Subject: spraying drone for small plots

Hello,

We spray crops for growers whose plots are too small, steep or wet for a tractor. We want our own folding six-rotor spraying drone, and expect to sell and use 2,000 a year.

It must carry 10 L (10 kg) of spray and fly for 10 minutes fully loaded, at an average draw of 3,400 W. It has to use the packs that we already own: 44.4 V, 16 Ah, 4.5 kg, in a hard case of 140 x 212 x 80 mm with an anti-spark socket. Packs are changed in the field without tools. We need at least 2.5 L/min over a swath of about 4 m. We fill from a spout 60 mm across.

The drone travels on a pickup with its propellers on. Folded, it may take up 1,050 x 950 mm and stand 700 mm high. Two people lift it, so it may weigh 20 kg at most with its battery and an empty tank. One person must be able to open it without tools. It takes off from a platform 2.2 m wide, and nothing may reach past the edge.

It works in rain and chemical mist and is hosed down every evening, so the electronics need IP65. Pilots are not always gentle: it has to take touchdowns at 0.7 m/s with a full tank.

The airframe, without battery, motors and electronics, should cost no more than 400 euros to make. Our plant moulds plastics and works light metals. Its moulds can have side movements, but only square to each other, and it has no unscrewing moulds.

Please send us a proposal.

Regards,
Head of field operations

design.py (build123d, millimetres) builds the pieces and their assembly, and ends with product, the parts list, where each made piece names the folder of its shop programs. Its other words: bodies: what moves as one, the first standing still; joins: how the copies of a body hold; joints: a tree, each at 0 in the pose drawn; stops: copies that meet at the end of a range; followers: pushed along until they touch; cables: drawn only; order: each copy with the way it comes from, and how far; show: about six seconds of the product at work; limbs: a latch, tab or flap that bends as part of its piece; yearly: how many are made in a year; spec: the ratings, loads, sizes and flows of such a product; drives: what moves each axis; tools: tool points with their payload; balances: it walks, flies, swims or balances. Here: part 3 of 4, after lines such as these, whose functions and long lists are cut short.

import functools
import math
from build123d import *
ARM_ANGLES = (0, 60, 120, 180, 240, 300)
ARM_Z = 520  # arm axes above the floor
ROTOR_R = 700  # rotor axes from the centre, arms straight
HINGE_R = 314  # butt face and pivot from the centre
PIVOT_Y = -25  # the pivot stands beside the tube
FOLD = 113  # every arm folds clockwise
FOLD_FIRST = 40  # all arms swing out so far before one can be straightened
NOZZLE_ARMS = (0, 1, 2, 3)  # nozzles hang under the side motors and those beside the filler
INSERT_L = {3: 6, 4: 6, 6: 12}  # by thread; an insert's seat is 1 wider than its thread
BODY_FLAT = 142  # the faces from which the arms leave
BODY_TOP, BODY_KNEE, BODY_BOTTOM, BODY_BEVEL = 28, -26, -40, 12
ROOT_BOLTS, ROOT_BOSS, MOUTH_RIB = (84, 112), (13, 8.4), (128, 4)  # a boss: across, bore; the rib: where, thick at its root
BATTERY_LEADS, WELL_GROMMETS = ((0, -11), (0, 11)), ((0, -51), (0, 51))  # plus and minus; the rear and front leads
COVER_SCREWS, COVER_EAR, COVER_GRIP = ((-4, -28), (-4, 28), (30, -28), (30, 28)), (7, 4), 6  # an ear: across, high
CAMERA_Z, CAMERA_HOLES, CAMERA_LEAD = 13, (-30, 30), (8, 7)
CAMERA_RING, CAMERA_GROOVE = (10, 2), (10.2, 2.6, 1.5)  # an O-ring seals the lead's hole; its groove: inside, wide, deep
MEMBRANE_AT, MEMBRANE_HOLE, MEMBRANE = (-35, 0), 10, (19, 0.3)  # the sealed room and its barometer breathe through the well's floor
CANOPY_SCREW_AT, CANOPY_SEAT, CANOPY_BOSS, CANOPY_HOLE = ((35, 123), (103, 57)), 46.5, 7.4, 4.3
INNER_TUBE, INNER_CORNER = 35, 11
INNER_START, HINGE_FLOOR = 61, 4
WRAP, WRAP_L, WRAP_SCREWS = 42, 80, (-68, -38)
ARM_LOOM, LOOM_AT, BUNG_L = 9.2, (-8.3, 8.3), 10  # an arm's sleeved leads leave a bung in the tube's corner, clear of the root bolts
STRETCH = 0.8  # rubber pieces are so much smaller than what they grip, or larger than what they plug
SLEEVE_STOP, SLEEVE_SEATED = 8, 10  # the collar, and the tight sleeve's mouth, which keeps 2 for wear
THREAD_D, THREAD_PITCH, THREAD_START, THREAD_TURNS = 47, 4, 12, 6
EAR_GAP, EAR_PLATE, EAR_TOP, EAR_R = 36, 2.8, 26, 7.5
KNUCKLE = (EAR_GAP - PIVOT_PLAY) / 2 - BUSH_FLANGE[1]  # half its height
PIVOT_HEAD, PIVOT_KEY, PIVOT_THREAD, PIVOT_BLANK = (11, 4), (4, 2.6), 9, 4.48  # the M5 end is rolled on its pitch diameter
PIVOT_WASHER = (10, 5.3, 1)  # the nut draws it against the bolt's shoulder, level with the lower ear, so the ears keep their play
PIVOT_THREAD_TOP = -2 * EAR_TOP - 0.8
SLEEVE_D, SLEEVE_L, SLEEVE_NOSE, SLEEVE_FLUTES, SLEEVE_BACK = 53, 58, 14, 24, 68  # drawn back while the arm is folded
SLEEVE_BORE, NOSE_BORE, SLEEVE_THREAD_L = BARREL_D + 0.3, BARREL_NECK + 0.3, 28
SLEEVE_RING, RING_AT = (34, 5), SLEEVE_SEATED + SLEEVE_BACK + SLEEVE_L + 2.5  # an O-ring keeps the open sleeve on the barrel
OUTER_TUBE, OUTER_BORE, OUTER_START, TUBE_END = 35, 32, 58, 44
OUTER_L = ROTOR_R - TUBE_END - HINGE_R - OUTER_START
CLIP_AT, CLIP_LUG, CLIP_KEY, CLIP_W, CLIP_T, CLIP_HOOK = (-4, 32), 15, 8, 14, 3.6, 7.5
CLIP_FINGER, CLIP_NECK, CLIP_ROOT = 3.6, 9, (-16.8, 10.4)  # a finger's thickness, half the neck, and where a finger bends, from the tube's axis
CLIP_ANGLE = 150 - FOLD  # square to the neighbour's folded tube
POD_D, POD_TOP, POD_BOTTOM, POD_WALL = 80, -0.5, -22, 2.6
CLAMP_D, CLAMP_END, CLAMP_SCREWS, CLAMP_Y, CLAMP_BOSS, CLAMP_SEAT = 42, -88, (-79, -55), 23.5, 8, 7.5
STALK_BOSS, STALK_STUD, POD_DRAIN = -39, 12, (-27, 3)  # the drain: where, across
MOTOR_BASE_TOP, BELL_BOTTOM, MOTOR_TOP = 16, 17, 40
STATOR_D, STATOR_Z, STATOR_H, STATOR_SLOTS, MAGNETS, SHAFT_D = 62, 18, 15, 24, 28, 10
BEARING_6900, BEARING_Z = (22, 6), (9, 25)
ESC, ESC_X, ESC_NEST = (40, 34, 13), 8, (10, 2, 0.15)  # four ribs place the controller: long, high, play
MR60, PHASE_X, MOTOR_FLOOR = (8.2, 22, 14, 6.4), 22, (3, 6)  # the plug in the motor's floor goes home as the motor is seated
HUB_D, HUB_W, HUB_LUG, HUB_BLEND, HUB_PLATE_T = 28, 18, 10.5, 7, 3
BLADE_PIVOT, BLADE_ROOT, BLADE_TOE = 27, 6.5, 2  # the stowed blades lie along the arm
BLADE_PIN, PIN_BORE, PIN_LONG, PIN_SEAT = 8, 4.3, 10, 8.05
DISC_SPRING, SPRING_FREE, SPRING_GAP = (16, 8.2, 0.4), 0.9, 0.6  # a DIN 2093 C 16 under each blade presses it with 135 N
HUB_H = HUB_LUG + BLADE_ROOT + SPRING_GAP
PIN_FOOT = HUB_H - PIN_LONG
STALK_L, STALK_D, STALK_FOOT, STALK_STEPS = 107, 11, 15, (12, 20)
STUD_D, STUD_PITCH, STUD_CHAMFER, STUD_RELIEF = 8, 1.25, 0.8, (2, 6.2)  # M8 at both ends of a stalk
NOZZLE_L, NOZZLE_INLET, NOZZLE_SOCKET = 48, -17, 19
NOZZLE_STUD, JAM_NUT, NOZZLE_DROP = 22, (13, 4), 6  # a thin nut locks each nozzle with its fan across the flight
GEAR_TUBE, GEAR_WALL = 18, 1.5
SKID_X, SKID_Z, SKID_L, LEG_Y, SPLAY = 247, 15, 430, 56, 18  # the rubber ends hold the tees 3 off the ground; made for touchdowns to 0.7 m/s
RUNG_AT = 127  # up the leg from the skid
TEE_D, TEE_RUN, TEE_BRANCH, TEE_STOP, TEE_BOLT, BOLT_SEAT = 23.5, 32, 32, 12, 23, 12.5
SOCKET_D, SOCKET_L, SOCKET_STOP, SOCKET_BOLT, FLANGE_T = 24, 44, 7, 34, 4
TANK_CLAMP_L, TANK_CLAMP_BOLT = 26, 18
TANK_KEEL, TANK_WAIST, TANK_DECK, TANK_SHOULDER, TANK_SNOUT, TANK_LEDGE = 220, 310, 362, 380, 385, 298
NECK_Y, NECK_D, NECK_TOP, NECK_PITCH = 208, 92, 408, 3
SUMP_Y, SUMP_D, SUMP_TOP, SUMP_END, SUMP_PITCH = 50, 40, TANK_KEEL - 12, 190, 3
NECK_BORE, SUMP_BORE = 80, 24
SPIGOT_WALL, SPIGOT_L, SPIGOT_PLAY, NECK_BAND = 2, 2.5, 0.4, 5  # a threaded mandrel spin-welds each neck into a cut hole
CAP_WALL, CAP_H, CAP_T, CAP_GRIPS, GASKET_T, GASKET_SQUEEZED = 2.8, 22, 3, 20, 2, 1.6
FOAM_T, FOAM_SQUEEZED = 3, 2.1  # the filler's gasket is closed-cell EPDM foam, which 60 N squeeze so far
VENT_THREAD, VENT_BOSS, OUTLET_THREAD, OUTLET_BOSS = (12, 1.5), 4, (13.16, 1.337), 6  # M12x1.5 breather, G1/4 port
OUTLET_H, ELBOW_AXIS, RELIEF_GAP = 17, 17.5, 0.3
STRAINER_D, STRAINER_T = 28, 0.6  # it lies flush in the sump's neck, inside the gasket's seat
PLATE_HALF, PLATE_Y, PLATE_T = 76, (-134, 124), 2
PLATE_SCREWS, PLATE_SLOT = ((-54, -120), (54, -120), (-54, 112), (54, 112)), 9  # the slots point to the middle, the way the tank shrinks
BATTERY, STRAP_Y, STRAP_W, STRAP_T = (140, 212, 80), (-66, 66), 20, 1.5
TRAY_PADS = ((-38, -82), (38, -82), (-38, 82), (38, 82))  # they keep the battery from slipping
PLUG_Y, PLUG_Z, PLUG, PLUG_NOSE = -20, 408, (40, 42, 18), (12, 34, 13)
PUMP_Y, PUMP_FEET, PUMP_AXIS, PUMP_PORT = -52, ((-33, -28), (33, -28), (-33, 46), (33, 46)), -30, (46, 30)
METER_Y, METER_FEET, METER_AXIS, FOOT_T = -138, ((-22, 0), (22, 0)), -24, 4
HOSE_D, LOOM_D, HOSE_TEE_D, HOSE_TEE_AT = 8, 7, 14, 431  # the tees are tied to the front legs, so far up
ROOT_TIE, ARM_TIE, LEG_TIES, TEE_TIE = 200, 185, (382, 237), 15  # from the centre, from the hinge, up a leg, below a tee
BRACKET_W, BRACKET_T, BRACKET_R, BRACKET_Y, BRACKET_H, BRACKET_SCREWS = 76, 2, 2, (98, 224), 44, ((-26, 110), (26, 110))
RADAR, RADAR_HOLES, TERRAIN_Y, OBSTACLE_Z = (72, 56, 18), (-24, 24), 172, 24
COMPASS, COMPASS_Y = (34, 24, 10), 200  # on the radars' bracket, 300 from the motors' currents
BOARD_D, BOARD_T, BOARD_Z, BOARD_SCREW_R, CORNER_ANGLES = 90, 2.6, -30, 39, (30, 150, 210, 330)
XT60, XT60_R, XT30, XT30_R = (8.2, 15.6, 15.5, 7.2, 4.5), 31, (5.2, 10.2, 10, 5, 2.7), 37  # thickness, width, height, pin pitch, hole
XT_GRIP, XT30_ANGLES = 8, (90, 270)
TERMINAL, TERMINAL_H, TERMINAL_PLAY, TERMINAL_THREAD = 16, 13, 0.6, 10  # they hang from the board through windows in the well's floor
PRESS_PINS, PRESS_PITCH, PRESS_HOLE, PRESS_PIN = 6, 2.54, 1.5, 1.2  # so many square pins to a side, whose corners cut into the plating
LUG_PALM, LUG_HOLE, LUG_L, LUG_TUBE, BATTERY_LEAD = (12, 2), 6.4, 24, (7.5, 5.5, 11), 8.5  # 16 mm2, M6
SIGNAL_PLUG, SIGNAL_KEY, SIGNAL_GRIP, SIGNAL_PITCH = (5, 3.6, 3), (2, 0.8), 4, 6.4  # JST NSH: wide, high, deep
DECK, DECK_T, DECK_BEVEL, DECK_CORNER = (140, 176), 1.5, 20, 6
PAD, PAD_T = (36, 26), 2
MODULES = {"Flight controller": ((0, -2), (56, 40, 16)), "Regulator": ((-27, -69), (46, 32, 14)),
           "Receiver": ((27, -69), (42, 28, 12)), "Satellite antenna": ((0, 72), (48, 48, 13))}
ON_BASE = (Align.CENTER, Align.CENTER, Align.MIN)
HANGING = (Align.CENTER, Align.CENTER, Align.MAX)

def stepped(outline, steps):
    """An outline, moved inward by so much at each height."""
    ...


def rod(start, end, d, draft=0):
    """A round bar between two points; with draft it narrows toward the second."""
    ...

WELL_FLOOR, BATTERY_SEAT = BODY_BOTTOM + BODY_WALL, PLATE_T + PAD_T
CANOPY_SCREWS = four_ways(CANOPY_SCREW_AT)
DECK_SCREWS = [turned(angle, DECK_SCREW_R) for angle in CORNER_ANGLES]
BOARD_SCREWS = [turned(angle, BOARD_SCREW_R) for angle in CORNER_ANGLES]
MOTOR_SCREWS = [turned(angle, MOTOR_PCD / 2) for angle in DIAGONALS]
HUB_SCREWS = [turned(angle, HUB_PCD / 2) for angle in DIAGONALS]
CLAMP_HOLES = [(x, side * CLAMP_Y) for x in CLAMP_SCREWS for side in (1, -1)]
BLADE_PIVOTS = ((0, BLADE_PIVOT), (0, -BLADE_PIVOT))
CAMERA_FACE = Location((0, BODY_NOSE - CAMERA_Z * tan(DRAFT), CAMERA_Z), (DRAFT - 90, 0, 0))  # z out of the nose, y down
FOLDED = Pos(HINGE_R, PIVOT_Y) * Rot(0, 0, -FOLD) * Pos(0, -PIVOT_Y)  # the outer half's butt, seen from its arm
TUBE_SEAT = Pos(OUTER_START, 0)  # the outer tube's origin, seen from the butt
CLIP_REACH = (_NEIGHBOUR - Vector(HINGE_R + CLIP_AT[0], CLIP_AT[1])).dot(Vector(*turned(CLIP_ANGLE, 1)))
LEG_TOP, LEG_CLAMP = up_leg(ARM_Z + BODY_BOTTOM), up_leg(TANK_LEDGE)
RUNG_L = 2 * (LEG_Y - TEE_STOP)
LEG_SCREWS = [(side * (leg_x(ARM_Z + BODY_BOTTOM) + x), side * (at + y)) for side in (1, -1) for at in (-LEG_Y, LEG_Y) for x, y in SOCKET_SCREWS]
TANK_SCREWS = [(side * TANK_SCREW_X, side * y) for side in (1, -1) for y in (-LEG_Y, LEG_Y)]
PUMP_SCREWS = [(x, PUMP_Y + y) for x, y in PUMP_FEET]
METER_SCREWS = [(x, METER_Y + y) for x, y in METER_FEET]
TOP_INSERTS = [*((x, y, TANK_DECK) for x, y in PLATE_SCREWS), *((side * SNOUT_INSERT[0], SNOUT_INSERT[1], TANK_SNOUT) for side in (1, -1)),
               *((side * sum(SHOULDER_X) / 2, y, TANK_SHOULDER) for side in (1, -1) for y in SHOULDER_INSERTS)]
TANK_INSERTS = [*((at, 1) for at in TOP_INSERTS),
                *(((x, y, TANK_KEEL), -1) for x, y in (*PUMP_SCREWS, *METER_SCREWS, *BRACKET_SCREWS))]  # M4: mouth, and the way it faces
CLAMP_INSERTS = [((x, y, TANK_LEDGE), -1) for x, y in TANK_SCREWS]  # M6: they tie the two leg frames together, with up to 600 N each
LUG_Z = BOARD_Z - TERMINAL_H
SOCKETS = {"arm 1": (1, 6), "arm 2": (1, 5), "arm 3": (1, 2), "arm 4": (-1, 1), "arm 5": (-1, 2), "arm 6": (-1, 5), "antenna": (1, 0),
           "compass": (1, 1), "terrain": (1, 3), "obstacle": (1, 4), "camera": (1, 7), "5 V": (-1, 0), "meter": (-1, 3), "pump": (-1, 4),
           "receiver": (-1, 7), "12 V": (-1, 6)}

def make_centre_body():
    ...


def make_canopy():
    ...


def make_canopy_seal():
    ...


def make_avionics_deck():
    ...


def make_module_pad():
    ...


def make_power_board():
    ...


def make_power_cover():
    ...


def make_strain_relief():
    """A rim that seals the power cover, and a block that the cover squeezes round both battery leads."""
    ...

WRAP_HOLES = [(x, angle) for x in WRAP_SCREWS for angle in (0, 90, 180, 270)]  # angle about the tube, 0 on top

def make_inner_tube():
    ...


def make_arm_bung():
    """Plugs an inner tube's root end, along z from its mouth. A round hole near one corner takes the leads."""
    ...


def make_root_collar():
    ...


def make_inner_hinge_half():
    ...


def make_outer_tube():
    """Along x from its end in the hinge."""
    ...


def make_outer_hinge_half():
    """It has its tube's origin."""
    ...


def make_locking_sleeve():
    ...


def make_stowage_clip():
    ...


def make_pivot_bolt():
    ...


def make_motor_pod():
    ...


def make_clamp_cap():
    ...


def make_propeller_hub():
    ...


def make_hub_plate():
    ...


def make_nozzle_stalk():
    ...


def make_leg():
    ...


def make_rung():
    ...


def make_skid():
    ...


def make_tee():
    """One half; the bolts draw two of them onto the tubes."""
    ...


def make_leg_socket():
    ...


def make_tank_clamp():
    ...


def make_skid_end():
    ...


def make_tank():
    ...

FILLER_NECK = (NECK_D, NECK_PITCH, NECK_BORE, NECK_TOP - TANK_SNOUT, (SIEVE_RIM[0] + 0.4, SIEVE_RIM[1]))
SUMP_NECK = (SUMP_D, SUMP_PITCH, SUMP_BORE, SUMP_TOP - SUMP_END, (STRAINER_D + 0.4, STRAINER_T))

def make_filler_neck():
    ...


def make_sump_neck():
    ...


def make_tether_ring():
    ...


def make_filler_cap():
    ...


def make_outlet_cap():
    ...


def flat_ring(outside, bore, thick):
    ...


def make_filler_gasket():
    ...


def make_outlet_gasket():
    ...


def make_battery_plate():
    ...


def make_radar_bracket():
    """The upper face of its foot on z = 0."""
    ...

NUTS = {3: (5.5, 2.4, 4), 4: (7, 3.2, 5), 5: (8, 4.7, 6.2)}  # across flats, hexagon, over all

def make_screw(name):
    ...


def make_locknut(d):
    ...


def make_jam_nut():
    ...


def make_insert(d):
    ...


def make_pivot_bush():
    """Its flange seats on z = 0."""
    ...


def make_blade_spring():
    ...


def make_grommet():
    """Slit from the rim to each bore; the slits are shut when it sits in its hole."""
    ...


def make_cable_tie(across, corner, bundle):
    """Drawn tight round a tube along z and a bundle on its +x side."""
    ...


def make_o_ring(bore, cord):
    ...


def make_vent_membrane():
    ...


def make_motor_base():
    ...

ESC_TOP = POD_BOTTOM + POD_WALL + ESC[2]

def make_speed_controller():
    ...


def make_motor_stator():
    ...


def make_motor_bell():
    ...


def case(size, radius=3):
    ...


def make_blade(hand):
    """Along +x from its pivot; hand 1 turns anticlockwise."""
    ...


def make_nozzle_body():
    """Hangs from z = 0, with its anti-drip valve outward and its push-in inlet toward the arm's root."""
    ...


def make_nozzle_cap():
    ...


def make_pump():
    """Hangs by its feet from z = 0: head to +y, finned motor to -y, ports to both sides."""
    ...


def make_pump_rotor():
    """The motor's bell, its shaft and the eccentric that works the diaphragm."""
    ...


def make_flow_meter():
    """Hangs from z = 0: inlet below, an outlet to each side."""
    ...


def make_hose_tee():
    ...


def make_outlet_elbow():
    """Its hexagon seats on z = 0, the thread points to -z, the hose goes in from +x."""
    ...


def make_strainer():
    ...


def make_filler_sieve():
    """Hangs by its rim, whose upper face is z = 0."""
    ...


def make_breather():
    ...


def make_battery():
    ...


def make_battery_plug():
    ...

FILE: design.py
def make_battery_strap():
    """A loop round the battery and under its plate, whose underside is z = 0."""
    w, h = BATTERY[0], BATTERY[2] + BATTERY_SEAT
    with BuildPart() as strap:
        with BuildSketch(Plane.XZ):
            with Locations((0, h / 2)):
                RectangleRounded(w + 2 * STRAP_T, h + 2 * STRAP_T, 2)
                RectangleRounded(w, h, 0.5, mode=Mode.SUBTRACT)
        extrude(amount=STRAP_W / 2, both=True)
    return strap.part


def xt_outline(size, less=0):
    """The keyed outline of an XT plug: one end is bevelled."""
    t, w = size[0] / 2 - less, size[1] / 2 - less
    return [(-t, -w), (t, -w), (t, w - 0.6 * t), (0.4 * t, w), (-0.4 * t, w), (-t, w - 0.6 * t)]


def make_xt_socket(size):
    with BuildPart() as socket:
        add(stepped(xt_outline(size), ((0, 0), (0, size[2]))))
        add(stepped(xt_outline(size, 0.8), ((0, size[2] / 2), (0, size[2]))), mode=Mode.SUBTRACT)
        with GridLocations(0, size[3], 1, 2):
            Cylinder(size[4] / 2 - 0.15, BOARD_T + 1, align=HANGING)
    return socket.part


def make_xt_plug(size, grip=XT_GRIP):
    with BuildPart() as plug:
        add(stepped(xt_outline(size), ((0, 0), (0, grip))))
        add(stepped(xt_outline(size, 0.78), ((0, -size[2] / 2), (0, 0))))
    return plug.part


def make_battery_terminal():
    """Its pins point up from z = 0, and its thread opens downward."""
    with BuildPart() as terminal:
        Box(TERMINAL, TERMINAL, TERMINAL_H, align=HANGING)
        with GridLocations(PRESS_PITCH, PRESS_PITCH, PRESS_PINS, PRESS_PINS):
            Box(PRESS_PIN, PRESS_PIN, BOARD_T + 1, align=ON_BASE)
        add(rod((0, 0, -TERMINAL_H), (0, 0, TERMINAL_THREAD - TERMINAL_H), 6), mode=Mode.SUBTRACT)
    return terminal.part


def make_cable_lug():
    """Its palm bears on z = 0, and the lead leaves along +x."""
    (wide, thick), (tube, bore, barrel) = LUG_PALM, LUG_TUBE
    with BuildPart() as lug:
        with BuildSketch():
            Circle(wide / 2)
            Rectangle(wide / 2, wide, align=(Align.MIN, Align.CENTER))
            Circle(LUG_HOLE / 2, mode=Mode.SUBTRACT)
        extrude(amount=thick)
        for x, across, high, corner in ((wide / 2, wide, thick, 0.4), (LUG_L - barrel, tube, tube, tube / 2 - 0.1)):
            with BuildSketch(Plane.YZ.offset(x)), Locations((0, high / 2)):
                RectangleRounded(across, high, corner)
        loft()
        add(rod((LUG_L - barrel, 0, tube / 2), (LUG_L, 0, tube / 2), tube - 0.1))
        add(rod((LUG_L - barrel + 1, 0, tube / 2), (LUG_L, 0, tube / 2), bore), mode=Mode.SUBTRACT)
    return lug.part


def make_signal_plug(grow=0.02):
    """Goes into its socket along -z from z = 0; the latch on its +y side is its key."""
    (wide, high, deep), (key, proud) = SIGNAL_PLUG, SIGNAL_KEY
    with BuildPart() as plug:
        with BuildSketch(Plane.XY.offset(-deep)):
            Rectangle(wide + 2 * grow, high + 2 * grow)
            Rectangle(key, high / 2 + proud, align=(Align.CENTER, Align.MIN))
        extrude(amount=deep + SIGNAL_GRIP)
    return plug.part


def signal_socket(name):
    """A socket's mouth on the flight controller, z outward."""
    (end, place), (_, long, high) = SOCKETS[name], MODULES["Flight controller"][1]
    return Plane(((place - 3.5) * SIGNAL_PITCH, end * long / 2, high / 2), x_dir=(-end, 0, 0), z_dir=(0, end, 0)).location


def make_flight_controller():
    with BuildPart() as controller:
        add(case(MODULES["Flight controller"][1]))
        add([signal_socket(name) * make_signal_plug(0) for name in SOCKETS], mode=Mode.SUBTRACT)
    return controller.part


def make_radar():
    with BuildPart() as radar:
        add(case(RADAR, 8))
        add([rod((x, 0, 0), (x, 0, 8), 3) for x in RADAR_HOLES], mode=Mode.SUBTRACT)
    return radar.part


def make_camera():
    """Lens between two lamps, along +z from its back."""
    inside, wide, deep = CAMERA_GROOVE
    with BuildPart() as camera:
        with BuildSketch():
            SlotCenterToCenter(CAMERA_HOLES[1] - CAMERA_HOLES[0], 10)
        extrude(amount=3)
        with BuildSketch():
            SlotOverall(52, 22)
        extrude(amount=20)
        add([rod((0, 0, 20), (0, 0, 24), 13), *(rod((x, 0, 20), (x, 0, 21.5), 14) for x in (-15.5, 15.5))])
        add([rod((x, 0, 0), (x, 0, 3), 3.2) for x in CAMERA_HOLES], mode=Mode.SUBTRACT)
        with BuildSketch(), Locations((CAMERA_LEAD[0], 0)):
            Circle(inside / 2 + wide)
            Circle(inside / 2, mode=Mode.SUBTRACT)
        extrude(amount=deep, mode=Mode.SUBTRACT)
    return camera.part


# ================================================================ where the copies stand
def facing(at, way):
    return Plane(Vector(at), z_dir=Vector(way)).location


FLIP, ALONG_X = Rot(180, 0, 0), Rot(0, 90, 0)
CRAFT = Rot(0, 0, -90)  # it stands with its nose to +x
BODY = CRAFT * Pos(0, 0, ARM_Z)
ARMS = [BODY * Rot(0, 0, angle) for angle in ARM_ANGLES]
HINGES = [arm * Pos(HINGE_R, 0) for arm in ARMS]
CLIPS = [hinge * Pos(CLIP_AT) * Rot(0, 0, CLIP_ANGLE) for hinge in HINGES]
OUTERS = [arm * FOLDED for arm in ARMS]
PODS = [outer * Pos(ROTOR_R - HINGE_R, 0) for outer in OUTERS]
HUBS = [pod * Pos(0, 0, MOTOR_TOP) for pod in PODS]
BLADES = [[hub * Pos(*at, HUB_LUG + SPRING_GAP) * Rot(0, 0, 180 + math.copysign(BLADE_TOE, at[1])) for at in BLADE_PIVOTS] for hub in HUBS]
NOZZLE_Z = STALK_BOSS - STALK_L - NOZZLE_DROP
NOZZLES = [PODS[k] * Pos(0, 0, NOZZLE_Z) for k in NOZZLE_ARMS]
SIDES = [CRAFT * Rot(0, 0, angle) * Pos(SKID_X, 0, SKID_Z) * Rot(0, -SPLAY, 0) for angle in (0, 180)]  # z up the legs, y along the skid
LEGS = [(side * Pos(0, way * LEG_Y), way) for side in SIDES for way in (-1, 1)]
TEES = [at for leg, way in LEGS
        for at in (leg * Plane((0, 0, 0), (0, 1, 0), (1, 0, 0)).location, leg * Plane((0, 0, RUNG_AT), (0, 0, way), (1, 0, 0)).location)]
GEAR_BOLTS = [*(tee * Pos(0, y) for tee in TEES for y in (0, TEE_BOLT)),
              *(leg * facing((0, 0, z), (0, way, 0)) for z in (LEG_CLAMP - TANK_CLAMP_BOLT, LEG_TOP - SOCKET_BOLT) for leg, way in LEGS)]
BOARD = BODY * Pos(0, 0, BOARD_Z + BOARD_T)
XT60S = [BOARD * Rot(0, 0, angle) * Pos(XT60_R, 0) for angle in ARM_ANGLES]
XT30S = [BOARD * Rot(0, 0, angle) * Pos(XT30_R, 0) for angle in XT30_ANGLES]
DECK_TOP = BODY * Pos(0, 0, BODY_TOP + DECK_T)
CONTROLLER = DECK_TOP * Pos(*MODULES["Flight controller"][0], PAD_T)
LUGS = [BODY * Pos(*at, LUG_Z) * FLIP for at in BATTERY_LEADS]
CAP = CRAFT * Pos(0, NECK_Y, NECK_TOP + FOAM_SQUEEZED)
OUTLET = CRAFT * Pos(0, SUMP_Y, SUMP_END - GASKET_SQUEEZED) * Rot(0, 180, 0)
KEEL, TRAY = CRAFT * Pos(0, 0, TANK_KEEL), CRAFT * Pos(0, 0, TANK_DECK)
PUMP, METER = KEEL * Pos(0, PUMP_Y), KEEL * Pos(0, METER_Y)
RADARS = [KEEL * Pos(0, TERRAIN_Y, -BRACKET_T) * FLIP, KEEL * Pos(0, BRACKET_Y[1], OBSTACLE_Z) * Rot(-90, 0, 0)]
FRONT_LEGS, WIRED_LEGS = (1, 2), (2, 3)  # the leads run down both left legs, clear of the battery's way out
HOSE_TEES = [LEGS[i][0] * Pos((GEAR_TUBE + HOSE_TEE_D) / 2, 0, HOSE_TEE_AT) for i in FRONT_LEGS]
COMPASS_SEAT = KEEL * Pos(0, COMPASS_Y)
CAMERA_WALL = 3.02  # from the camera's face to its nuts

# Bolts have locknuts; screws in metal go in on medium thread lock, but for the canopy's, which it would craze.
# Root bolts and hinge screws take 1 N m. Gear bolts take 0.6 N m, which shuts tees and slit rings on their tubes.
# Blade screws are A4-80 and take 2.5 N m, terminal screws 4 N m, pivot nuts 2 N m.
SCREWS = {"Root bolt": "ISO4762 M4x45", "Hinge screw": "ISO7380 M4x8", "Camera screw": "ISO4762 M3x12", "Clip bolt": "ISO4762 M4x45",
          "Clamp screw": "ISO4762 M3x16", "Motor screw": "ISO4762 M4x30", "Hub screw": "ISO4762 M3x25", "Canopy screw": "ISO4762 M3x25",
          "Gear bolt": "ISO4762 M3x30", "Frame screw": "ISO4762 M4x10", "Plate screw": "ISO7380 M4x8", "Deck screw": "ISO7380 M3x8",
          "Board screw": "TAPPING 2.9x9.5", "Blade screw": "ISO4762 M4x20", "Tank screw": "ISO4762 M6x16", "Terminal screw": "ISO7380 M6x10"}

if __name__ == "__main__":
    screw = {name: make_screw(size) for name, size in SCREWS.items()}
    nut, insert = {d: make_locknut(d) for d in NUTS}, {d: make_insert(d) for d in INSERT_L}
    inner_tube, collar, clip = make_inner_tube(), make_root_collar(), make_stowage_clip()
    pivot, pivot_washer = make_pivot_bolt(), flat_ring(*PIVOT_WASHER)
    inner_half, outer_half, pivot_bush, bung = make_inner_hinge_half(), make_outer_hinge_half(), make_pivot_bush(), make_arm_bung()
    sleeve, sleeve_ring, outer_tube = make_locking_sleeve(), make_o_ring(*SLEEVE_RING), make_outer_tube()
    pod_casting, clamp_cap, esc, phase_plug = make_motor_pod(), make_clamp_cap(), make_speed_controller(), make_xt_plug(MR60, MOTOR_FLOOR[1] - ESC_TOP)
    base, stator, bell, bearing = make_motor_base(), make_motor_stator(), make_motor_bell(), flat_ring(BEARING_6900[0], SHAFT_D, BEARING_6900[1])
    hub, hub_plate, blade_pin, blade_spring = make_propeller_hub(), make_hub_plate(), flat_ring(BLADE_PIN, PIN_BORE, PIN_LONG), make_blade_spring()
    blade_cw, blade_ccw = make_blade(-1), make_blade(1)
    stalk, nozzle, nozzle_cap, hose_tee = make_nozzle_stalk(), make_nozzle_body(), make_nozzle_cap(), make_hose_tee()
    leg_tube, rung, skid, skid_end = make_leg(), make_rung(), make_skid(), make_skid_end()
    tee, socket, tank_clamp = make_tee(), make_leg_socket(), make_tank_clamp()
    strap, radar, grommet, pad = make_battery_strap(), make_radar(), make_grommet(), make_module_pad()
    terminal, lug, signal_plug, jam_nut = make_battery_terminal(), make_cable_lug(), make_signal_plug(), make_jam_nut()
    root_tie, arm_tie = make_cable_tie(INNER_TUBE, INNER_CORNER, HOSE_D), make_cable_tie(OUTER_TUBE, OUTER_TUBE / 2, HOSE_D)
    leg_tie, tee_tie = make_cable_tie(GEAR_TUBE, GEAR_TUBE / 2, LOOM_D), make_cable_tie(GEAR_TUBE, GEAR_TUBE / 2, HOSE_TEE_D)
    xt60, xt60_plug, xt30, xt30_plug = make_xt_socket(XT60), make_xt_plug(XT60), make_xt_socket(XT30), make_xt_plug(XT30)
    module = {name: DECK_TOP * Pos(*at, PAD_T) * case(size, 20 if size[0] == size[1] else 3) for name, (at, size) in MODULES.items()}
    assembly = Compound(children=[
        BODY * make_centre_body(),  # Centre body-1
        BODY * make_canopy(),  # Canopy-1
        BODY * Pos(0, 0, BODY_TOP) * make_canopy_seal(),  # Canopy seal-1
        *[BODY * Pos(*at, CANOPY_SEAT) * screw["Canopy screw"] for at in CANOPY_SCREWS],  # Canopy screw
        *[BODY * Pos(*at, BODY_TOP) * insert[3] for at in (*CANOPY_SCREWS, *DECK_SCREWS)],  # Top insert
        *[BODY * Pos(*at, BODY_BOTTOM) * FLIP * insert[4] for at in LEG_SCREWS],  # Leg insert
        *[BODY * Pos(*at, BODY_BOTTOM) * grommet for at in WELL_GROMMETS],  # Grommet
        BODY * Pos(*MEMBRANE_AT, WELL_FLOOR) * make_vent_membrane(),  # Vent membrane-1
        BODY * Pos(0, 0, BOARD_Z) * make_power_board(),  # Power board-1
        *[BODY * Pos(*at, BOARD_Z) * terminal for at in BATTERY_LEADS],  # Battery terminal
        *[at * lug for at in LUGS],  # Cable lug
        *[at * Pos(0, 0, LUG_PALM[1]) * screw["Terminal screw"] for at in LUGS],  # Terminal screw
        BODY * make_strain_relief(),  # Strain relief-1
        BODY * make_power_cover(),  # Power cover-1
        *[BODY * Pos(*at, BODY_BOTTOM - COVER_EAR[1]) * FLIP * screw["Board screw"] for at in COVER_SCREWS],  # Cover screw
        *[at * xt60 for at in XT60S],  # Arm socket
        *[at * Pos(0, 0, XT60[2]) * xt60_plug for at in XT60S],  # Arm plug
        *[at * xt30 for at in XT30S],  # Accessory socket
        *[at * Pos(0, 0, XT30[2]) * xt30_plug for at in XT30S],  # Accessory plug
        *[BOARD * Pos(at) * screw["Board screw"] for at in BOARD_SCREWS],  # Board screw
        BODY * Pos(0, 0, BODY_TOP) * make_avionics_deck(),  # Avionics deck-1
        *[DECK_TOP * Pos(at) * screw["Deck screw"] for at in DECK_SCREWS],  # Deck screw
        *[DECK_TOP * Pos(at) * pad for at, _ in MODULES.values()],  # Module pad
        CONTROLLER * make_flight_controller(),  # Flight controller-1
        *[CONTROLLER * signal_socket(name) * signal_plug for name in SOCKETS],  # Signal plug
        module["Regulator"],  # Regulator-1
        module["Receiver"],  # Receiver-1
        module["Satellite antenna"],  # Satellite antenna-1
        BODY * CAMERA_FACE * make_camera(),  # Camera-1
        BODY * CAMERA_FACE * Pos(CAMERA_LEAD[0], 0, CAMERA_GROOVE[2] / 2) * make_o_ring(*CAMERA_RING),  # Camera ring-1
        *[BODY * CAMERA_FACE * Pos(x, 0, 3) * screw["Camera screw"] for x in CAMERA_HOLES],  # Camera screw
        *[BODY * CAMERA_FACE * Pos(x, 0, -CAMERA_WALL) * FLIP * nut[3] for x in CAMERA_HOLES],  # Camera nut
        *[arm * Pos(INNER_START, 0) * inner_tube for arm in ARMS],  # Inner tube
        *[arm * Pos(INNER_START, 0) * Plane.YZ.location * bung for arm in ARMS],  # Arm bung
        *[arm * Pos(BODY_FLAT - STRETCH, 0) * ALONG_X * collar for arm in ARMS],  # Root collar

        *[arm * Pos(r, 0, INNER_TUBE / 2) * screw["Root bolt"] for arm in ARMS for r in ROOT_BOLTS],  # Root bolt
        *[arm * Pos(r, 0, -WRAP / 2) * FLIP * nut[4] for arm in ARMS for r in ROOT_BOLTS],  # Root nut
        *[hinge * inner_half for hinge in HINGES],  # Inner hinge half
        *[hinge * Location((x, 0, 0), (angle, 0, 0)) * Pos(0, 0, WRAP / 2) * screw["Hinge screw"] for hinge in HINGES for x, angle in WRAP_HOLES],  # Hinge screw
        *[at * Rot(90, 0, 0) * clip for at in CLIPS],  # Stowage clip
        *[at * Pos(0, 0, CLIP_LUG + CLIP_T + 0.05) * screw["Clip bolt"] for at in CLIPS],  # Clip bolt
        *[at * FLIP * Pos(0, 0, CLIP_LUG + CLIP_T + 0.05) * nut[4] for at in CLIPS],  # Clip nut
        *[hinge * Pos(0, PIVOT_Y, EAR_TOP) * pivot for hinge in HINGES],  # Pivot bolt
        *[hinge * Pos(0, PIVOT_Y, -EAR_TOP) * FLIP * pivot_washer for hinge in HINGES],  # Pivot washer
        *[hinge * Pos(0, PIVOT_Y, -EAR_TOP - PIVOT_WASHER[2]) * FLIP * nut[5] for hinge in HINGES],  # Pivot nut
        *[outer * Pos(0, PIVOT_Y) * way * Pos(0, 0, KNUCKLE) * pivot_bush for outer in OUTERS for way in (Pos(), FLIP)],  # Pivot bush
        *[outer * TUBE_SEAT * outer_half for outer in OUTERS],  # Outer hinge half
        *[outer * Pos(SLEEVE_SEATED + SLEEVE_BACK, 0) * ALONG_X * sleeve for outer in OUTERS],  # Locking sleeve
        *[outer * Pos(RING_AT, 0) * ALONG_X * sleeve_ring for outer in OUTERS],  # Sleeve ring
        *[outer * TUBE_SEAT * outer_tube for outer in OUTERS],  # Outer tube
        *[pod * pod_casting for pod in PODS],  # Motor pod
        *[pod * clamp_cap for pod in PODS],  # Clamp cap
        *[pod * Pos(*at, CLAMP_SEAT) * screw["Clamp screw"] for pod in PODS for at in CLAMP_HOLES],  # Clamp screw
        *[pod * Pos(ESC_X, 0, POD_BOTTOM + POD_WALL) * esc for pod in PODS],  # Speed controller
        *[pod * base for pod in PODS],  # Motor base
        *[pod * Pos(PHASE_X, 0, ESC_TOP) * phase_plug for pod in PODS],  # Phase plug
        *[pod * stator for pod in PODS],  # Motor stator
        *[pod * Pos(0, 0, z) * bearing for pod in PODS for z in BEARING_Z],  # Motor bearing
        *[pod * bell for pod in PODS],  # Motor bell
        *[pod * Pos(*at, POD_BOTTOM) * FLIP * screw["Motor screw"] for pod in PODS for at in MOTOR_SCREWS],  # Motor screw
        *[at * hub for at in HUBS],  # Propeller hub
        *[at * Pos(0, 0, HUB_H) * hub_plate for at in HUBS],  # Hub plate
        *[at * Pos(*xy, HUB_H + HUB_PLATE_T) * screw["Hub screw"] for at in HUBS for xy in HUB_SCREWS],  # Hub screw
        *[at * blade_cw for pair in BLADES[0::2] for at in pair],  # Propeller blade CW
        *[at * blade_ccw for pair in BLADES[1::2] for at in pair],  # Propeller blade CCW
        *[at * Pos(*xy, HUB_LUG + (SPRING_GAP - SPRING_FREE) / 2) * blade_spring for at in HUBS for xy in BLADE_PIVOTS],  # Blade spring
        *[at * Pos(*xy, PIN_FOOT) * blade_pin for at in HUBS for xy in BLADE_PIVOTS],  # Blade sleeve
        *[at * Pos(*xy, HUB_H + HUB_PLATE_T) * screw["Blade screw"] for at in HUBS for xy in BLADE_PIVOTS],  # Blade screw
        *[PODS[k] * Pos(0, 0, STALK_BOSS) * stalk for k in NOZZLE_ARMS],  # Nozzle stalk
        *[at * jam_nut for at in NOZZLES],  # Nozzle nut
        *[at * nozzle for at in NOZZLES],  # Nozzle body
        *[at * Pos(0, 0, -NOZZLE_L) * Rot(0, 0, 90 - ARM_ANGLES[k]) * nozzle_cap for at, k in zip(NOZZLES, NOZZLE_ARMS)],  # Nozzle cap
        *[leg * Pos(0, 0, LEG_TOP) * socket for leg, _ in LEGS],  # Leg socket
        *[BODY * Pos(*at, BODY_BOTTOM - FLANGE_T) * FLIP * screw["Frame screw"] for at in LEG_SCREWS],  # Socket screw
        *[leg * Pos(0, 0, TEE_STOP) * leg_tube for leg, _ in LEGS],  # Leg
        *[side * Pos(0, RUNG_L / 2, RUNG_AT) * Rot(90, 0, 0) * rung for side in SIDES],  # Rung
        *[side * Pos(0, SKID_L / 2) * Rot(90, 0, 0) * skid for side in SIDES],  # Skid
        *[side * Pos(0, way * SKID_L / 2) * Rot(-way * 90, 0, 0) * skid_end for side in SIDES for way in (-1, 1)],  # Skid end
        *[at * Rot(0, turn, 0) * tee for at in TEES for turn in (0, 180)],  # Tee
        *[leg * Pos(0, 0, LEG_CLAMP) * tank_clamp for leg, _ in LEGS],  # Tank clamp
        *[at * Pos(0, 0, BOLT_SEAT) * screw["Gear bolt"] for at in GEAR_BOLTS],  # Gear bolt
        *[at * FLIP * Pos(0, 0, BOLT_SEAT) * nut[3] for at in GEAR_BOLTS],  # Gear nut
        CRAFT * make_tank(),  # Tank-1
        CRAFT * Pos(0, NECK_Y, TANK_SNOUT) * make_filler_neck(),  # Filler neck-1
        CRAFT * Pos(0, SUMP_Y, SUMP_TOP) * FLIP * make_sump_neck(),  # Sump neck-1
        *[CRAFT * facing(at, (0, 0, way)) * insert[4] for at, way in TANK_INSERTS],  # Tank insert
        *[CRAFT * facing(at, (0, 0, way)) * insert[6] for at, way in CLAMP_INSERTS],  # Clamp insert
        *[CRAFT * Pos(*at, TANK_LEDGE - FLANGE_T) * FLIP * screw["Tank screw"] for at in TANK_SCREWS],  # Tank screw
        CRAFT * Pos(0, NECK_Y, TANK_SNOUT) * make_tether_ring(),  # Tether ring-1
        CRAFT * Pos(0, NECK_Y, NECK_TOP) * make_filler_sieve(),  # Filler sieve-1
        CAP * make_filler_cap(),  # Filler cap-1
        CAP * Pos(0, 0, -FOAM_T) * make_filler_gasket(),  # Filler gasket-1
        CAP * Pos(0, 0, CAP_T + VENT_BOSS) * make_breather(),  # Breather-1
        OUTLET * make_outlet_cap(),  # Outlet cap-1
        CRAFT * Pos(0, SUMP_Y, SUMP_END) * make_strainer(),  # Strainer-1
        OUTLET * Pos(0, 0, -GASKET_T) * make_outlet_gasket(),  # Outlet gasket-1
        OUTLET * Pos(0, 0, CAP_T + OUTLET_BOSS) * make_outlet_elbow(),  # Outlet elbow-1
        PUMP * make_pump(),  # Pump-1
        PUMP * Pos(0, 0, PUMP_AXIS) * make_pump_rotor(),  # Pump rotor-1
        METER * make_flow_meter(),  # Flow meter-1
        *[KEEL * Pos(*at, -FOOT_T) * FLIP * screw["Frame screw"] for at in (*PUMP_SCREWS, *METER_SCREWS)],  # Pump screw
        *[at * hose_tee for at in HOSE_TEES],  # Hose tee
        *[LEGS[i][0] * Pos(0, 0, HOSE_TEE_AT - TEE_TIE) * tee_tie for i in FRONT_LEGS],  # Tee tie
        *[LEGS[i][0] * Pos(0, 0, z) * Rot(0, 0, 90 * LEGS[i][1]) * leg_tie for i in WIRED_LEGS for z in LEG_TIES],  # Leg tie
        *[ARMS[k] * Pos(ROOT_TIE, 0) * ALONG_X * root_tie for k in NOZZLE_ARMS],  # Root tie
        *[OUTERS[k] * Pos(ARM_TIE, 0) * ALONG_X * arm_tie for k in NOZZLE_ARMS],  # Arm tie
        KEEL * make_radar_bracket(),  # Radar bracket-1
        *[KEEL * Pos(*at, -BRACKET_T) * FLIP * screw["Plate screw"] for at in BRACKET_SCREWS],  # Bracket screw
        RADARS[0] * radar,  # Terrain radar-1
        RADARS[1] * radar,  # Obstacle radar-1
        *[at * Pos(x, 0, -BRACKET_T) * FLIP * screw["Deck screw"] for at in RADARS for x in RADAR_HOLES],  # Radar screw
        COMPASS_SEAT * pad,  # Compass pad-1
        COMPASS_SEAT * Pos(0, 0, PAD_T) * case(COMPASS),  # Compass-1
        TRAY * make_battery_plate(),  # Battery plate-1
        *[TRAY * Pos(*at, PLATE_T) * screw["Plate screw"] for at in PLATE_SCREWS],  # Plate screw
        *[TRAY * Pos(*at, PLATE_T) * pad for at in TRAY_PADS],  # Tray pad
        TRAY * Pos(0, 0, BATTERY_SEAT) * make_battery(),  # Battery-1
        *[TRAY * Pos(0, y) * strap for y in STRAP_Y],  # Battery strap
        CRAFT * Pos(BATTERY[0] / 2, PLUG_Y, PLUG_Z) * make_battery_plug(),  # Battery plug-1
    ])


# ================================================================ the product
def copies(name, count, group=0):
    """The names of one group of count copies."""
    return [f"{name}-{group * count + i + 1}" for i in range(count)]


def point(at, *xyz):
    return [round(v, 3) for v in (at * Pos(*xyz)).position]


def heading(at, *xyz):
    return [round(v, 5) for v in ((at * Pos(*xyz)).position - at.position).normalized()]


def put(names, way=(0, 0, 1), travel=60, at=CRAFT):
    return {"put": [names] if isinstance(names, str) else list(names), "from": heading(at, *way), "travel": travel}


def made(name, material, finish, **more):
    return name, {"folder": name.lower().replace(" ", "_"), "material": material, "finish": finish, **more}


def bought(name, what, material, finish, grams, **more):
    return name, {"bought": what, "material": material, "finish": finish, "grams": grams, **more}


def thread(d, pitch, start, end, male=False):
    return {"male": male, "d": d, "pitch": pitch, "from": list(start), "to": list(end)}


UP, DOWN = (0, 0, 1), (0, 0, -1)
NYLON, BLACK, WHITE, ANODISED, POWDER = "PA6-GF30", "#2c2c2e plastic", "#f2f2f0 plastic", "black anodised", "#2c2c2e paint"
MOTOR = "brushless outrunner motor 6215, 180 KV, 44.4 V, 2000 W, sensorless, with two 6900 ball bearings and MR60 plug"
PUMP_UNIT = "brushless diaphragm pump with motor and controller, 44.4 V 60 W, 5 L/min, 3.5 bar"
NOZZLE_UNIT = "flat-fan pressure nozzle 110-02 with anti-drip valve, 8 mm push-in"
SAME_SCREW = {"Socket screw": "Frame screw", "Cover screw": "Board screw", "Pump screw": "Frame screw", "Bracket screw": "Plate screw",
              "Radar screw": "Deck screw", **{name: name for name in SCREWS if name != "Frame screw"}}
PIECES = dict([
    made("Centre body", NYLON, BLACK), made("Canopy", "ASA", "#dedede plastic"), made("Canopy seal", "foam", "black foam"),
    made("Avionics deck", "aluminium 5052-H32", ANODISED), made("Module pad", "foam", "grey foam"), made("Power board", "FR4", "green"),
    made("Inner tube", "aluminium 6063-T6", ANODISED), made("Root collar", "rubber EPDM", "black rubber"),
    made("Power cover", NYLON, BLACK), *(made(name, "rubber EPDM", "black rubber") for name in ("Strain relief", "Arm bung", "Tether ring")),
    made("Inner hinge half", NYLON, BLACK), made("Outer hinge half", NYLON, BLACK),
    made("Locking sleeve", NYLON, BLACK, threads=[thread(THREAD_D, THREAD_PITCH, (0, 0, 0), (0, 0, SLEEVE_THREAD_L))]),
    made("Stowage clip", NYLON, BLACK), *(made(name, "foam", "grey foam", folder="module_pad") for name in ("Tray pad", "Compass pad")),
    made("Pivot bolt", "bolt steel 23MnB4", "yellow zinc",
         threads=[thread(5, 0.8, (0, 0, PIVOT_THREAD_TOP), (0, 0, -2 * EAR_TOP - PIVOT_THREAD), True)]),
    made("Motor pod", "aluminium A380", POWDER, threads=[thread(STUD_D, STUD_PITCH, (0, 0, STALK_BOSS), (0, 0, STALK_BOSS + STALK_STUD + 2))]),
    made("Clamp cap", "aluminium A380", POWDER),
    made("Propeller hub", "aluminium 6061-T6", ANODISED), made("Hub plate", "aluminium 5052-H32", ANODISED),
    made("Nozzle stalk", "aluminium 6061-T6", ANODISED,
         threads=[thread(STUD_D, STUD_PITCH, (0, 0, 2), (0, 0, STALK_STUD), True),
                  thread(STUD_D, STUD_PITCH, (0, 0, -STALK_L - 2), (0, 0, -STALK_L - NOZZLE_STUD), True)]),
    made("Leg socket", NYLON, BLACK), made("Tee", NYLON, BLACK), made("Tank clamp", NYLON, BLACK), made("Skid end", "rubber EPDM", "black rubber"),
    *(made(name, "aluminium 6061-T6", ANODISED) for name in ("Leg", "Rung", "Skid")),
    made("Tank", "HDPE", WHITE),
    *(made(name, "HDPE", WHITE, threads=[thread(d, pitch, (0, 0, high), (0, 0, NECK_BAND), True)])
      for name, (d, pitch, _, high, _) in (("Filler neck", FILLER_NECK), ("Sump neck", SUMP_NECK))),
    made("Filler cap", "PP", BLACK,
         threads=[thread(NECK_D, NECK_PITCH, (0, 0, -1.5 * NECK_PITCH), (0, 0, CAP_T - CAP_H)),
                  thread(*VENT_THREAD, (0, 0, 0), (0, 0, CAP_T + VENT_BOSS))]),
    made("Outlet cap", "PP", WHITE,
         threads=[thread(SUMP_D, SUMP_PITCH, (0, 0, -1.5 * SUMP_PITCH), (0, 0, CAP_T - OUTLET_H)),
                  thread(*OUTLET_THREAD, (0, 0, 0), (0, 0, CAP_T + OUTLET_BOSS))]),
    made("Filler gasket", "foam", "black foam"), made("Outlet gasket", "rubber EPDM", "black rubber"),
    made("Battery plate", "aluminium 5052-H32", ANODISED), made("Radar bracket", "aluminium 5052-H32", ANODISED),
    # The tube's coat keeps the carbon off the bare seats and peg of pod and cap, which it would corrode in the spray
    bought("Outer tube", f"roll-wrapped carbon fibre tube {OUTER_TUBE} x {OUTER_BORE} x {OUTER_L}, high-Tg resin, cut and drilled, "
           "then sealed with clear epoxy outside, on its ends and in its holes", "carbon fibre", "#38383a plastic", 70),
    bought("Motor base", MOTOR, "aluminium", ANODISED, 70, threads=[thread(4, 0.7, (*at, POD_TOP), (*at, 9)) for at in MOTOR_SCREWS]),
    bought("Motor stator", MOTOR, "copper on silicon steel", "copper", 185), bought("Motor bearing", MOTOR, "bearing steel", "steel", 9),
    bought("Motor bell", MOTOR, "aluminium and steel", "#3a3a3c paint", 125,
           threads=[thread(3, 0.5, (*at, MOTOR_TOP), (*at, 32)) for at in HUB_SCREWS]),
    bought("Phase plug", MOTOR, "PA6", "#e6b422 plastic", 5),
    bought("Speed controller", "potted field-oriented speed controller, 44.4 V 80 A, with MR60 socket", "aluminium", "grey plastic", 55),
    *(bought(f"Propeller blade {hand}", f"folding propeller blade 25 x 9.6 in, {hand}", "carbon-filled nylon", "#222224 plastic", 42)
      for hand in ("CW", "CCW")),
    bought("Blade sleeve", f"round spacer M4 x {PIN_LONG}, bore {PIN_BORE}, outside {BLADE_PIN} h9, stainless", "stainless steel 316",
           "stainless steel", 2.9),
    bought("Blade spring", "disc spring DIN 2093 C, 16 x 8.2 x 0.4, 154 N", "stainless spring steel 301", "stainless steel", 0.47, flexible=True),
    bought("Pivot bush", "flanged plain bush 6 x 8 x 8, flange 12, plastic", "filled pa6 with solid lubricant", "dark grey plastic", 0.35),
    bought("Nozzle body", NOZZLE_UNIT, "acetal", "black plastic", 30, threads=[thread(STUD_D, STUD_PITCH, (0, 0, 0), (0, 0, -NOZZLE_SOCKET))]),
    bought("Nozzle cap", NOZZLE_UNIT, "acetal", "#17a67c plastic", 7),
    bought("Pump", PUMP_UNIT, "PA6-GF30", "black plastic", 330), bought("Pump rotor", PUMP_UNIT, "steel", "steel", 70),
    bought("Flow meter", "turbine flow meter 5 V, 0.3 to 6 L/min, 8 mm push-in, two outlets", "acetal", "black plastic", 55),
    bought("Hose tee", "push-in tee, 8 mm hose, 10 bar", "PBT", "black plastic", 12),
    bought("Outlet elbow", "push-in elbow G1/4, 12 mm tube, 10 bar", "PBT", "black plastic", 27,
           threads=[thread(*OUTLET_THREAD, (0, 0, 0), (0, 0, -7), True)]),
    bought("Strainer", f"strainer disc {STRAINER_D} mm, 50 mesh", "stainless steel 316", "stainless steel", 2),
    bought("Filler sieve", f"filler sieve basket for a {NECK_BORE} mm neck, 50 mesh", "PP", WHITE, 18),
    bought("Breather", "breather valve M12x1.5", "PP", "black plastic", 4, threads=[thread(*VENT_THREAD, (0, 0, 0), (0, 0, -8), True)]),
    bought("Battery", "hard-cased lithium polymer battery 44.4 V 16 Ah 25 C, with protection board, thermistor and QS10 socket", "plastic",
           "#252527 plastic", 4500),
    bought("Battery strap", "hook-and-loop battery strap 20 x 600", "fabric", "black fabric", 14, flexible=True),
    bought("Battery plug", "QS10 anti-spark plug, 400 A peak, 180 A continuous", "PA6", "#e6b422 plastic", 45),
    bought("Battery terminal", "press-fit power terminal M6, 36 pins, 350 A", "brass, tinned", "tin", 27,
           threads=[thread(6, 1, (0, 0, -TERMINAL_H), (0, 0, TERMINAL_THREAD - TERMINAL_H))]),
    bought("Cable lug", "bare ring terminal 16 mm2, M6", "copper, tinned", "tin", 4.9),
    bought("Signal plug", "keyed and latching signal plug, JST NSH, 4 ways", "PBT", "white plastic", 0.2),
    bought("Arm socket", "XT60 board socket, 60 A", "PA6", "#e6b422 plastic", 4), bought("Arm plug", "XT60 plug, 60 A", "PA6", "#e6b422 plastic", 4),
    bought("Accessory socket", "XT30 board socket, 30 A", "PA6", "#e6b422 plastic", 1),
    bought("Accessory plug", "XT30 plug, 30 A", "PA6", "#e6b422 plastic", 1),
    bought("Flight controller", "agricultural flight controller with IMU and barometer, 5 V 3 W", "aluminium", "dark grey plastic", 60),
    bought("Regulator", "power management unit, 44.4 V to 5 V 3 A and 12 V 3 A, fused", "aluminium", "dark grey plastic", 42),
    bought("Receiver", "radio receiver 2.4 GHz, 5 V 1 W", "ABS", "black plastic", 18),
    bought("Satellite antenna", "GNSS antenna and receiver, 5 V 0.5 W", "ABS", "white plastic", 36),
    bought("Compass", "potted three-axis compass sensor, CAN, 5 V 0.2 W", "ABS", "black plastic", 12),
    bought("Camera", "forward camera with two lamps, panel-mounted with a face seal, 12 V 6 W", "ABS", "black plastic", 45),
    *(bought(name, f"{name.lower()} sensor 24 GHz, 12 V 2 W", "ABS", "black plastic", 95,
             threads=[thread(3, 0.5, (x, 0, 0), (x, 0, 8)) for x in RADAR_HOLES])
      for name in ("Terrain radar", "Obstacle radar")),
    bought("Grommet", "slit sealing grommet for a 14 mm hole, three 3 mm leads, 3 mm panel", "rubber EPDM", "black rubber", 1.6, flexible=True),
    bought("Vent membrane", f"self-adhesive vent {MEMBRANE[0]} mm, ePTFE film on a polyester carrier, IP67, 3 L/min per cm2 at 70 mbar",
           "polyester", "black plastic", 0.1),
    *(bought(f"{name} tie", "cable tie 3.6 x 200, nylon, 180 N", "PA66", "black plastic", 0.9, flexible=True)
      for name in ("Root", "Arm", "Leg", "Tee")),
    ("Nozzle nut", {"bought": f"ISO4035 M{STUD_D}", "finish": "stainless steel"}),
    *((name, {"bought": SCREWS[like], "finish": "stainless steel"}) for name, like in SAME_SCREW.items()),
    *((name, {"bought": f"ISO10511 M{d}", "finish": "stainless steel"})
      for name, d in (("Root nut", 4), ("Clip nut", 4), ("Pivot nut", 5), ("Gear nut", 3), ("Camera nut", 3))),
    *((name, {"bought": f"INSERT M{d}x{INSERT_L[d]}"})
      for name, d in (("Top insert", 3), ("Leg insert", 4), ("Tank insert", 4), ("Clamp insert", 6))),
    *((name, {"bought": "ORING {}x{}".format(*size)}) for name, size in (("Sleeve ring", SLEEVE_RING), ("Camera ring", CAMERA_RING))),
    ("Pivot washer", {"bought": "ISO7089 M5", "finish": "stainless steel"}),
])

BODIES = {"frame": ["Centre body-1"], "filler cap": ["Filler cap-1", "Filler gasket-1", "Breather-1"], "pump rotor": ["Pump rotor-1"]}
JOINTS = [{"name": "pump", "type": "hinge", "on": "frame", "moves": "pump rotor", "at": point(PUMP, 0, 0, PUMP_AXIS), "axis": heading(PUMP, 0, 1, 0)},
          {"name": "filler cap", "type": "screw", "on": "frame", "moves": "filler cap", "at": point(CAP, 0, 0, 0), "axis": UP, "pitch": NECK_PITCH,
           "range": [0, 2400], "comes_out": True}]
DRIVES = [{"joint": "pump", "by": ["Pump-1", "Pump rotor-1"], "rated": 0.12, "peak": 0.3, "speed": 21000}]
STOPS = []
JOINS = [*([name, "Centre body-1", "press"] for name in (*copies("Top insert", 12), *copies("Leg insert", 16))),
         *([name, "Tank-1", "press"] for name in (*copies("Tank insert", len(TANK_INSERTS)), *copies("Clamp insert", 4))),
         ["Filler neck-1", "Tank-1", "weld"], ["Tether ring-1", "Filler neck-1", "press"], ["Filler sieve-1", "Filler neck-1", "rests"],
         ["Sump neck-1", "Tank-1", "weld"], ["Canopy seal-1", "Centre body-1", "glue"], ["Battery plug-1", "Battery-1", "press"],
         ["Filler gasket-1", "Filler cap-1", "press"], ["Camera ring-1", "Camera-1", "press"], ["Vent membrane-1", "Centre body-1", "glue"],
         *([pad, other, "glue"] for pad, name in zip(copies("Module pad", 4), MODULES) for other in ("Avionics deck-1", f"{name}-1")),
         *([f"{kind} socket-{n}", other, how] for kind, count in (("Arm", 6), ("Accessory", 2)) for n in range(1, count + 1)
           for other, how in (("Power board-1", "solder"), (f"{kind} plug-{n}", "press"))),
         *([pad, "Battery plate-1", "glue"] for pad in copies("Tray pad", 4)),
         *([f"Skid end-{n + 1}", f"Skid-{n // 2 + 1}", "press"] for n in range(4)),
         *([name, "Power board-1", "press"] for name in copies("Battery terminal", 2)),
         *([name, "Flight controller-1", "press"] for name in copies("Signal plug", len(SOCKETS))),
         *(["Compass pad-1", other, "glue"] for other in ("Radar bracket-1", "Compass-1")),
         *([name, "Centre body-1", "press"] for name in copies("Grommet", 2)),
         *([f"Tee tie-{n}", other, "tie"] for n, i in enumerate(FRONT_LEGS, 1) for other in (f"Leg-{i + 1}", f"Hose tee-{n}")),
         *([name, f"Leg-{i + 1}", "tie"] for n, i in enumerate(WIRED_LEGS) for name in copies("Leg tie", len(LEG_TIES), n)),
         *([f"{tie} tie-{n}", f"{tube} tube-{k + 1}", "tie"] for n, k in enumerate(NOZZLE_ARMS, 1)
           for tie, tube in (("Root", "Inner"), ("Arm", "Outer"))),
         *([name, "Battery-1", "tie"] for name in copies("Battery strap", 2))]  # each strap also runs through two slots, under the plate
LIMBS, FOLLOWERS = [], []
OUTER_ARM = ("Outer hinge half", "Outer tube", "Sleeve ring", "Motor pod", "Clamp cap", "Speed controller", "Motor base", "Phase plug", "Motor stator")
SLEEVE_TURN = 360 * THREAD_TURNS
BLADE_OPEN, BLADE_SWING = 90 + BLADE_TOE, (204, 210)  # until the leading or the trailing edge meets the hub
OPEN = {f"fold {n}": FOLD for n in range(1, 7)}


def blade_names(k):
    return copies(f"Propeller blade {'CCW' if k % 2 else 'CW'}", 2, k // 2)


def nozzle_names(k):
    return [f"Nozzle {part}-{NOZZLE_ARMS.index(k) + 1}" for part in ("stalk", "nut", "body", "cap")] if k in NOZZLE_ARMS else []


for k in range(6):
    n, neighbour, holder = k + 1, (k + 1) % 6 + 1, (k - 1) % 6 + 1
    BODIES[f"arm {n}"] = [*(f"{name}-{n}" for name in OUTER_ARM), *copies("Motor bearing", 2, k), *copies("Clamp screw", 4, k),
                          *copies("Motor screw", 4, k), *copies("Pivot bush", 2, k), *nozzle_names(k),
                          *(f"Arm tie-{i}" for i, arm in enumerate(NOZZLE_ARMS, 1) if arm == k)]
    BODIES[f"sleeve {n}"] = [f"Locking sleeve-{n}"]
    BODIES[f"rotor {n}"] = [f"Motor bell-{n}", f"Propeller hub-{n}", f"Hub plate-{n}", *copies("Hub screw", 4, k), *copies("Blade screw", 2, k),
                            *copies("Blade sleeve", 2, k), *copies("Blade spring", 2, k)]
    JOINS += [[f"Outer hinge half-{n}", f"Outer tube-{n}", "overmould"], [f"Speed controller-{n}", f"Motor pod-{n}", "glue"],
              *([bush, f"Outer hinge half-{n}", "press"] for bush in copies("Pivot bush", 2, k)),
              [f"Arm bung-{n}", f"Inner tube-{n}", "press"], [f"Phase plug-{n}", f"Speed controller-{n}", "press"],
              [f"Root collar-{n}", f"Inner tube-{n}", "press"], [f"Sleeve ring-{n}", f"Outer tube-{n}", "press"],
              [f"Motor pod-{n}", f"Outer tube-{n}", "clamp"], [f"Clamp cap-{n}", f"Outer tube-{n}", "clamp"]]
    JOINTS += [{"name": f"fold {n}", "type": "hinge", "on": "frame", "moves": f"arm {n}", "at": point(HINGES[k], 0, PIVOT_Y, 0), "axis": UP,
                "range": [0, FOLD], "after": {f"fold {neighbour}": FOLD_FIRST}, "holds_by": [f"Stowage clip-{holder}", f"Outer tube-{n}"]},
               {"name": f"lock {n}", "type": "turn-slide", "on": f"arm {n}", "moves": f"sleeve {n}",
                "at": point(OUTERS[k], SLEEVE_SEATED + SLEEVE_BACK, 0, 0), "axis": heading(OUTERS[k], 1, 0, 0), "range": [-SLEEVE_BACK, 0],
                "after": OPEN},
               {"name": f"rotor {n}", "type": "hinge", "on": f"arm {n}", "moves": f"rotor {n}", "at": point(HUBS[k], 0, 0, 0),
                "axis": UP if k % 2 else DOWN, "after": OPEN}]
    STOPS += [{"joint": f"fold {n}", "at": FOLD, "between": [f"Outer hinge half-{n}", f"Inner hinge half-{n}"]},
              {"joint": f"fold {n}", "at": 0, "between": [f"Outer tube-{n}", f"Stowage clip-{holder}"]},
              {"joint": f"lock {n}.slide", "at": -SLEEVE_BACK, "between": [f"Locking sleeve-{n}", f"Outer hinge half-{n}"]},
              {"joint": f"lock {n}.slide", "at": 0, "between": [f"Locking sleeve-{n}", f"Sleeve ring-{n}"]}]
    for side, name in ((1, f"upper finger {n}"), (-1, f"lower finger {n}")):
        x, y = CLIP_REACH + CLIP_ROOT[0], side * CLIP_ROOT[1]
        LIMBS.append({"name": name, "of": f"Stowage clip-{holder}",
                      "box": [[x - 6, min(y, side * 30), -CLIP_W], [CLIP_REACH + 25, max(y, side * 30), CLIP_W]], "at": point(CLIPS[k - 1], x, 0, y),
                      "axis": heading(CLIPS[k - 1], 0, -side, 0), "range": [0, 4.5]})
        FOLLOWERS.append({"joint": name, "between": [name, f"Outer tube-{n}"], "toward": -1})
    DRIVES.append({"joint": f"rotor {n}", "by": [f"Motor stator-{n}", f"Motor bell-{n}"], "rated": 1.8, "peak": 3.3, "speed": 29400})
    swings = BLADE_SWING[::-1] if k % 2 else BLADE_SWING
    for side, blade, spring, at, axis, swing in zip("ab", blade_names(k), copies("Blade spring", 2, k), BLADES[k], (DOWN, UP), swings):
        BODIES[f"blade {n}{side}"] = [blade]
        JOINTS.append({"name": f"blade {n}{side}", "type": "hinge", "on": f"rotor {n}", "moves": f"blade {n}{side}", "at": point(at, 0, 0, 0),
                       "axis": axis, "range": [0, swing], "after": OPEN, "holds_by": [spring, blade]})


def inner_arm_steps(k):
    n, arm = k + 1, ARMS[k]
    screws = copies("Hinge screw", len(WRAP_HOLES), k)
    steps = [{"put": [f"Inner tube-{n}"]}, put(f"Inner hinge half-{n}", (1, 0, 0), 90, arm),
             *(put(screws[i::4], UP, 12, arm * Rot(angle, 0, 0)) for i, (_, angle) in enumerate(WRAP_HOLES[:4])),
             put(f"Root collar-{n}", (-1, 0, 0), 100, arm)]
    return [{"group": f"inner arm {n}", "steps": steps}, put(f"@inner arm {n}", (1, 0, 0), 100, arm), put(copies("Root nut", 2, k), DOWN, 30),
            put(copies("Root bolt", 2, k))]


def outer_arm_steps(k):
    n, holder, outer = k + 1, (k - 1) % 6 + 1, OUTERS[k]
    steps = [{"put": [f"Outer tube-{n}"]}, put(f"Outer hinge half-{n}", (-1, 0, 0), 90, outer),
             *map(put, copies("Pivot bush", 2, k), (UP, DOWN)), put(f"Locking sleeve-{n}", (1, 0, 0), 280, outer),
             put(f"Sleeve ring-{n}", (1, 0, 0), 220, outer), put(f"Stowage clip-{holder}", (1, 0, 0), 90, outer), put(f"Motor pod-{n}", DOWN),
             put(f"Clamp cap-{n}"), put(copies("Clamp screw", 4, k)), put(f"Speed controller-{n}"),
             put([f"Motor base-{n}", f"Phase plug-{n}", f"Motor stator-{n}", *copies("Motor bearing", 2, k), f"Motor bell-{n}"]),
             put(copies("Motor screw", 4, k), DOWN)]
    if k in NOZZLE_ARMS:
        stalk, nut, *nozzle = nozzle_names(k)
        steps += [put(stalk, DOWN, 20), put(nut, DOWN, 30), put(nozzle, DOWN, 30)]
    out = [38 * v for v in heading(outer, 0, 1, 0)]
    return [{"group": f"outer arm {n}", "steps": steps}, {"put": [f"@outer arm {n}"], "path": [out, [0, 0, 320]]},
            put(f"Pivot bolt-{n}", UP, 70), put(f"Pivot washer-{n}", DOWN, 20), put(f"Pivot nut-{n}", DOWN, 20),
            put(f"Clip bolt-{holder}"), put(f"Clip nut-{holder}", DOWN, 15),
            {"put": [f"Arm bung-{n}"], "path": [point(Rot(0, 0, ARM_ANGLES[k]) * CRAFT, -2 * BUNG_L, 0, 0), [0, 0, 60]]}]


def propeller_steps(k):
    n = k + 1
    return [put(f"Propeller hub-{n}"), put(copies("Blade sleeve", 2, k)), put(copies("Blade spring", 2, k)), put(blade_names(k)), put(f"Hub plate-{n}"),
            put(copies("Blade screw", 2, k)), put(copies("Hub screw", 4, k))]


def gear_bolt_steps(numbers):
    return [step for i in numbers for step in (put(f"Gear bolt-{i + 1}", UP, 34, GEAR_BOLTS[i]), put(f"Gear nut-{i + 1}", DOWN, 10, GEAR_BOLTS[i]))]


def leg_frame_steps(s):
    side, halves, inward, outward = SIDES[s], copies("Tee", 8, s), (-1, 0, 0), (1, 0, 0)  # the tubes are laid into the tees' inner halves
    steps = [{"put": [f"Rung-{s + 1}"]}, put(halves[3::4], inward, 30, side), put(copies("Leg", 2, s), outward, 30, side),
             put(halves[1::4], inward, 30, side), put(f"Skid-{s + 1}", outward, 30, side), put(halves[::2], outward, 30, side),
             *(put(name, (0, way, 0), 60, side) for name, way in zip(copies("Skid end", 2, s), (-1, 1))),
             put(copies("Tank clamp", 2, s), UP, 230, side), *gear_bolt_steps([*range(8 * s, 8 * s + 8), 16 + 2 * s, 17 + 2 * s])]
    return [{"group": f"leg frame {s + 1}", "steps": steps}, put(f"@leg frame {s + 1}", DOWN, 200, side), *gear_bolt_steps((20 + 2 * s, 21 + 2 * s))]


_TANK_INSERTS = copies("Tank insert", len(TANK_INSERTS))
BOARD_STEPS = [{"put": ["Power board-1"]}, put([*copies("Arm socket", 6), *copies("Accessory socket", 2)]),
               put(copies("Battery terminal", 2), DOWN)]
RADAR_STEPS = [{"put": ["Radar bracket-1"]}, put("Terrain radar-1", DOWN), put("Obstacle radar-1", (0, 1, 0)),
               put(copies("Radar screw", 2)), put(copies("Radar screw", 2, 1), (0, -1, 0), 20), put("Compass pad-1"), put("Compass-1")]

TANK_STEPS = [
    {"put": ["Tank-1"]}, put("Filler neck-1"), put("Sump neck-1", DOWN), put(_TANK_INSERTS[:len(TOP_INSERTS)]),
    put([*_TANK_INSERTS[len(TOP_INSERTS):], *copies("Clamp insert", 4)], DOWN, 100), put("Tether ring-1"), put("Filler sieve-1", UP, 70),
    put("Battery plate-1"), put(copies("Plate screw", 4)), put(copies("Tray pad", 4)),
    put("Strainer-1", DOWN), put("Outlet gasket-1", DOWN), put("Outlet cap-1", DOWN), put("Outlet elbow-1", DOWN),
    put(["Pump-1", "Pump rotor-1"], DOWN, 80), put("Flow meter-1", DOWN, 80), put(copies("Pump screw", 6), DOWN, 15),
    put("@radars", DOWN, 120), put(copies("Bracket screw", 2), DOWN),
]
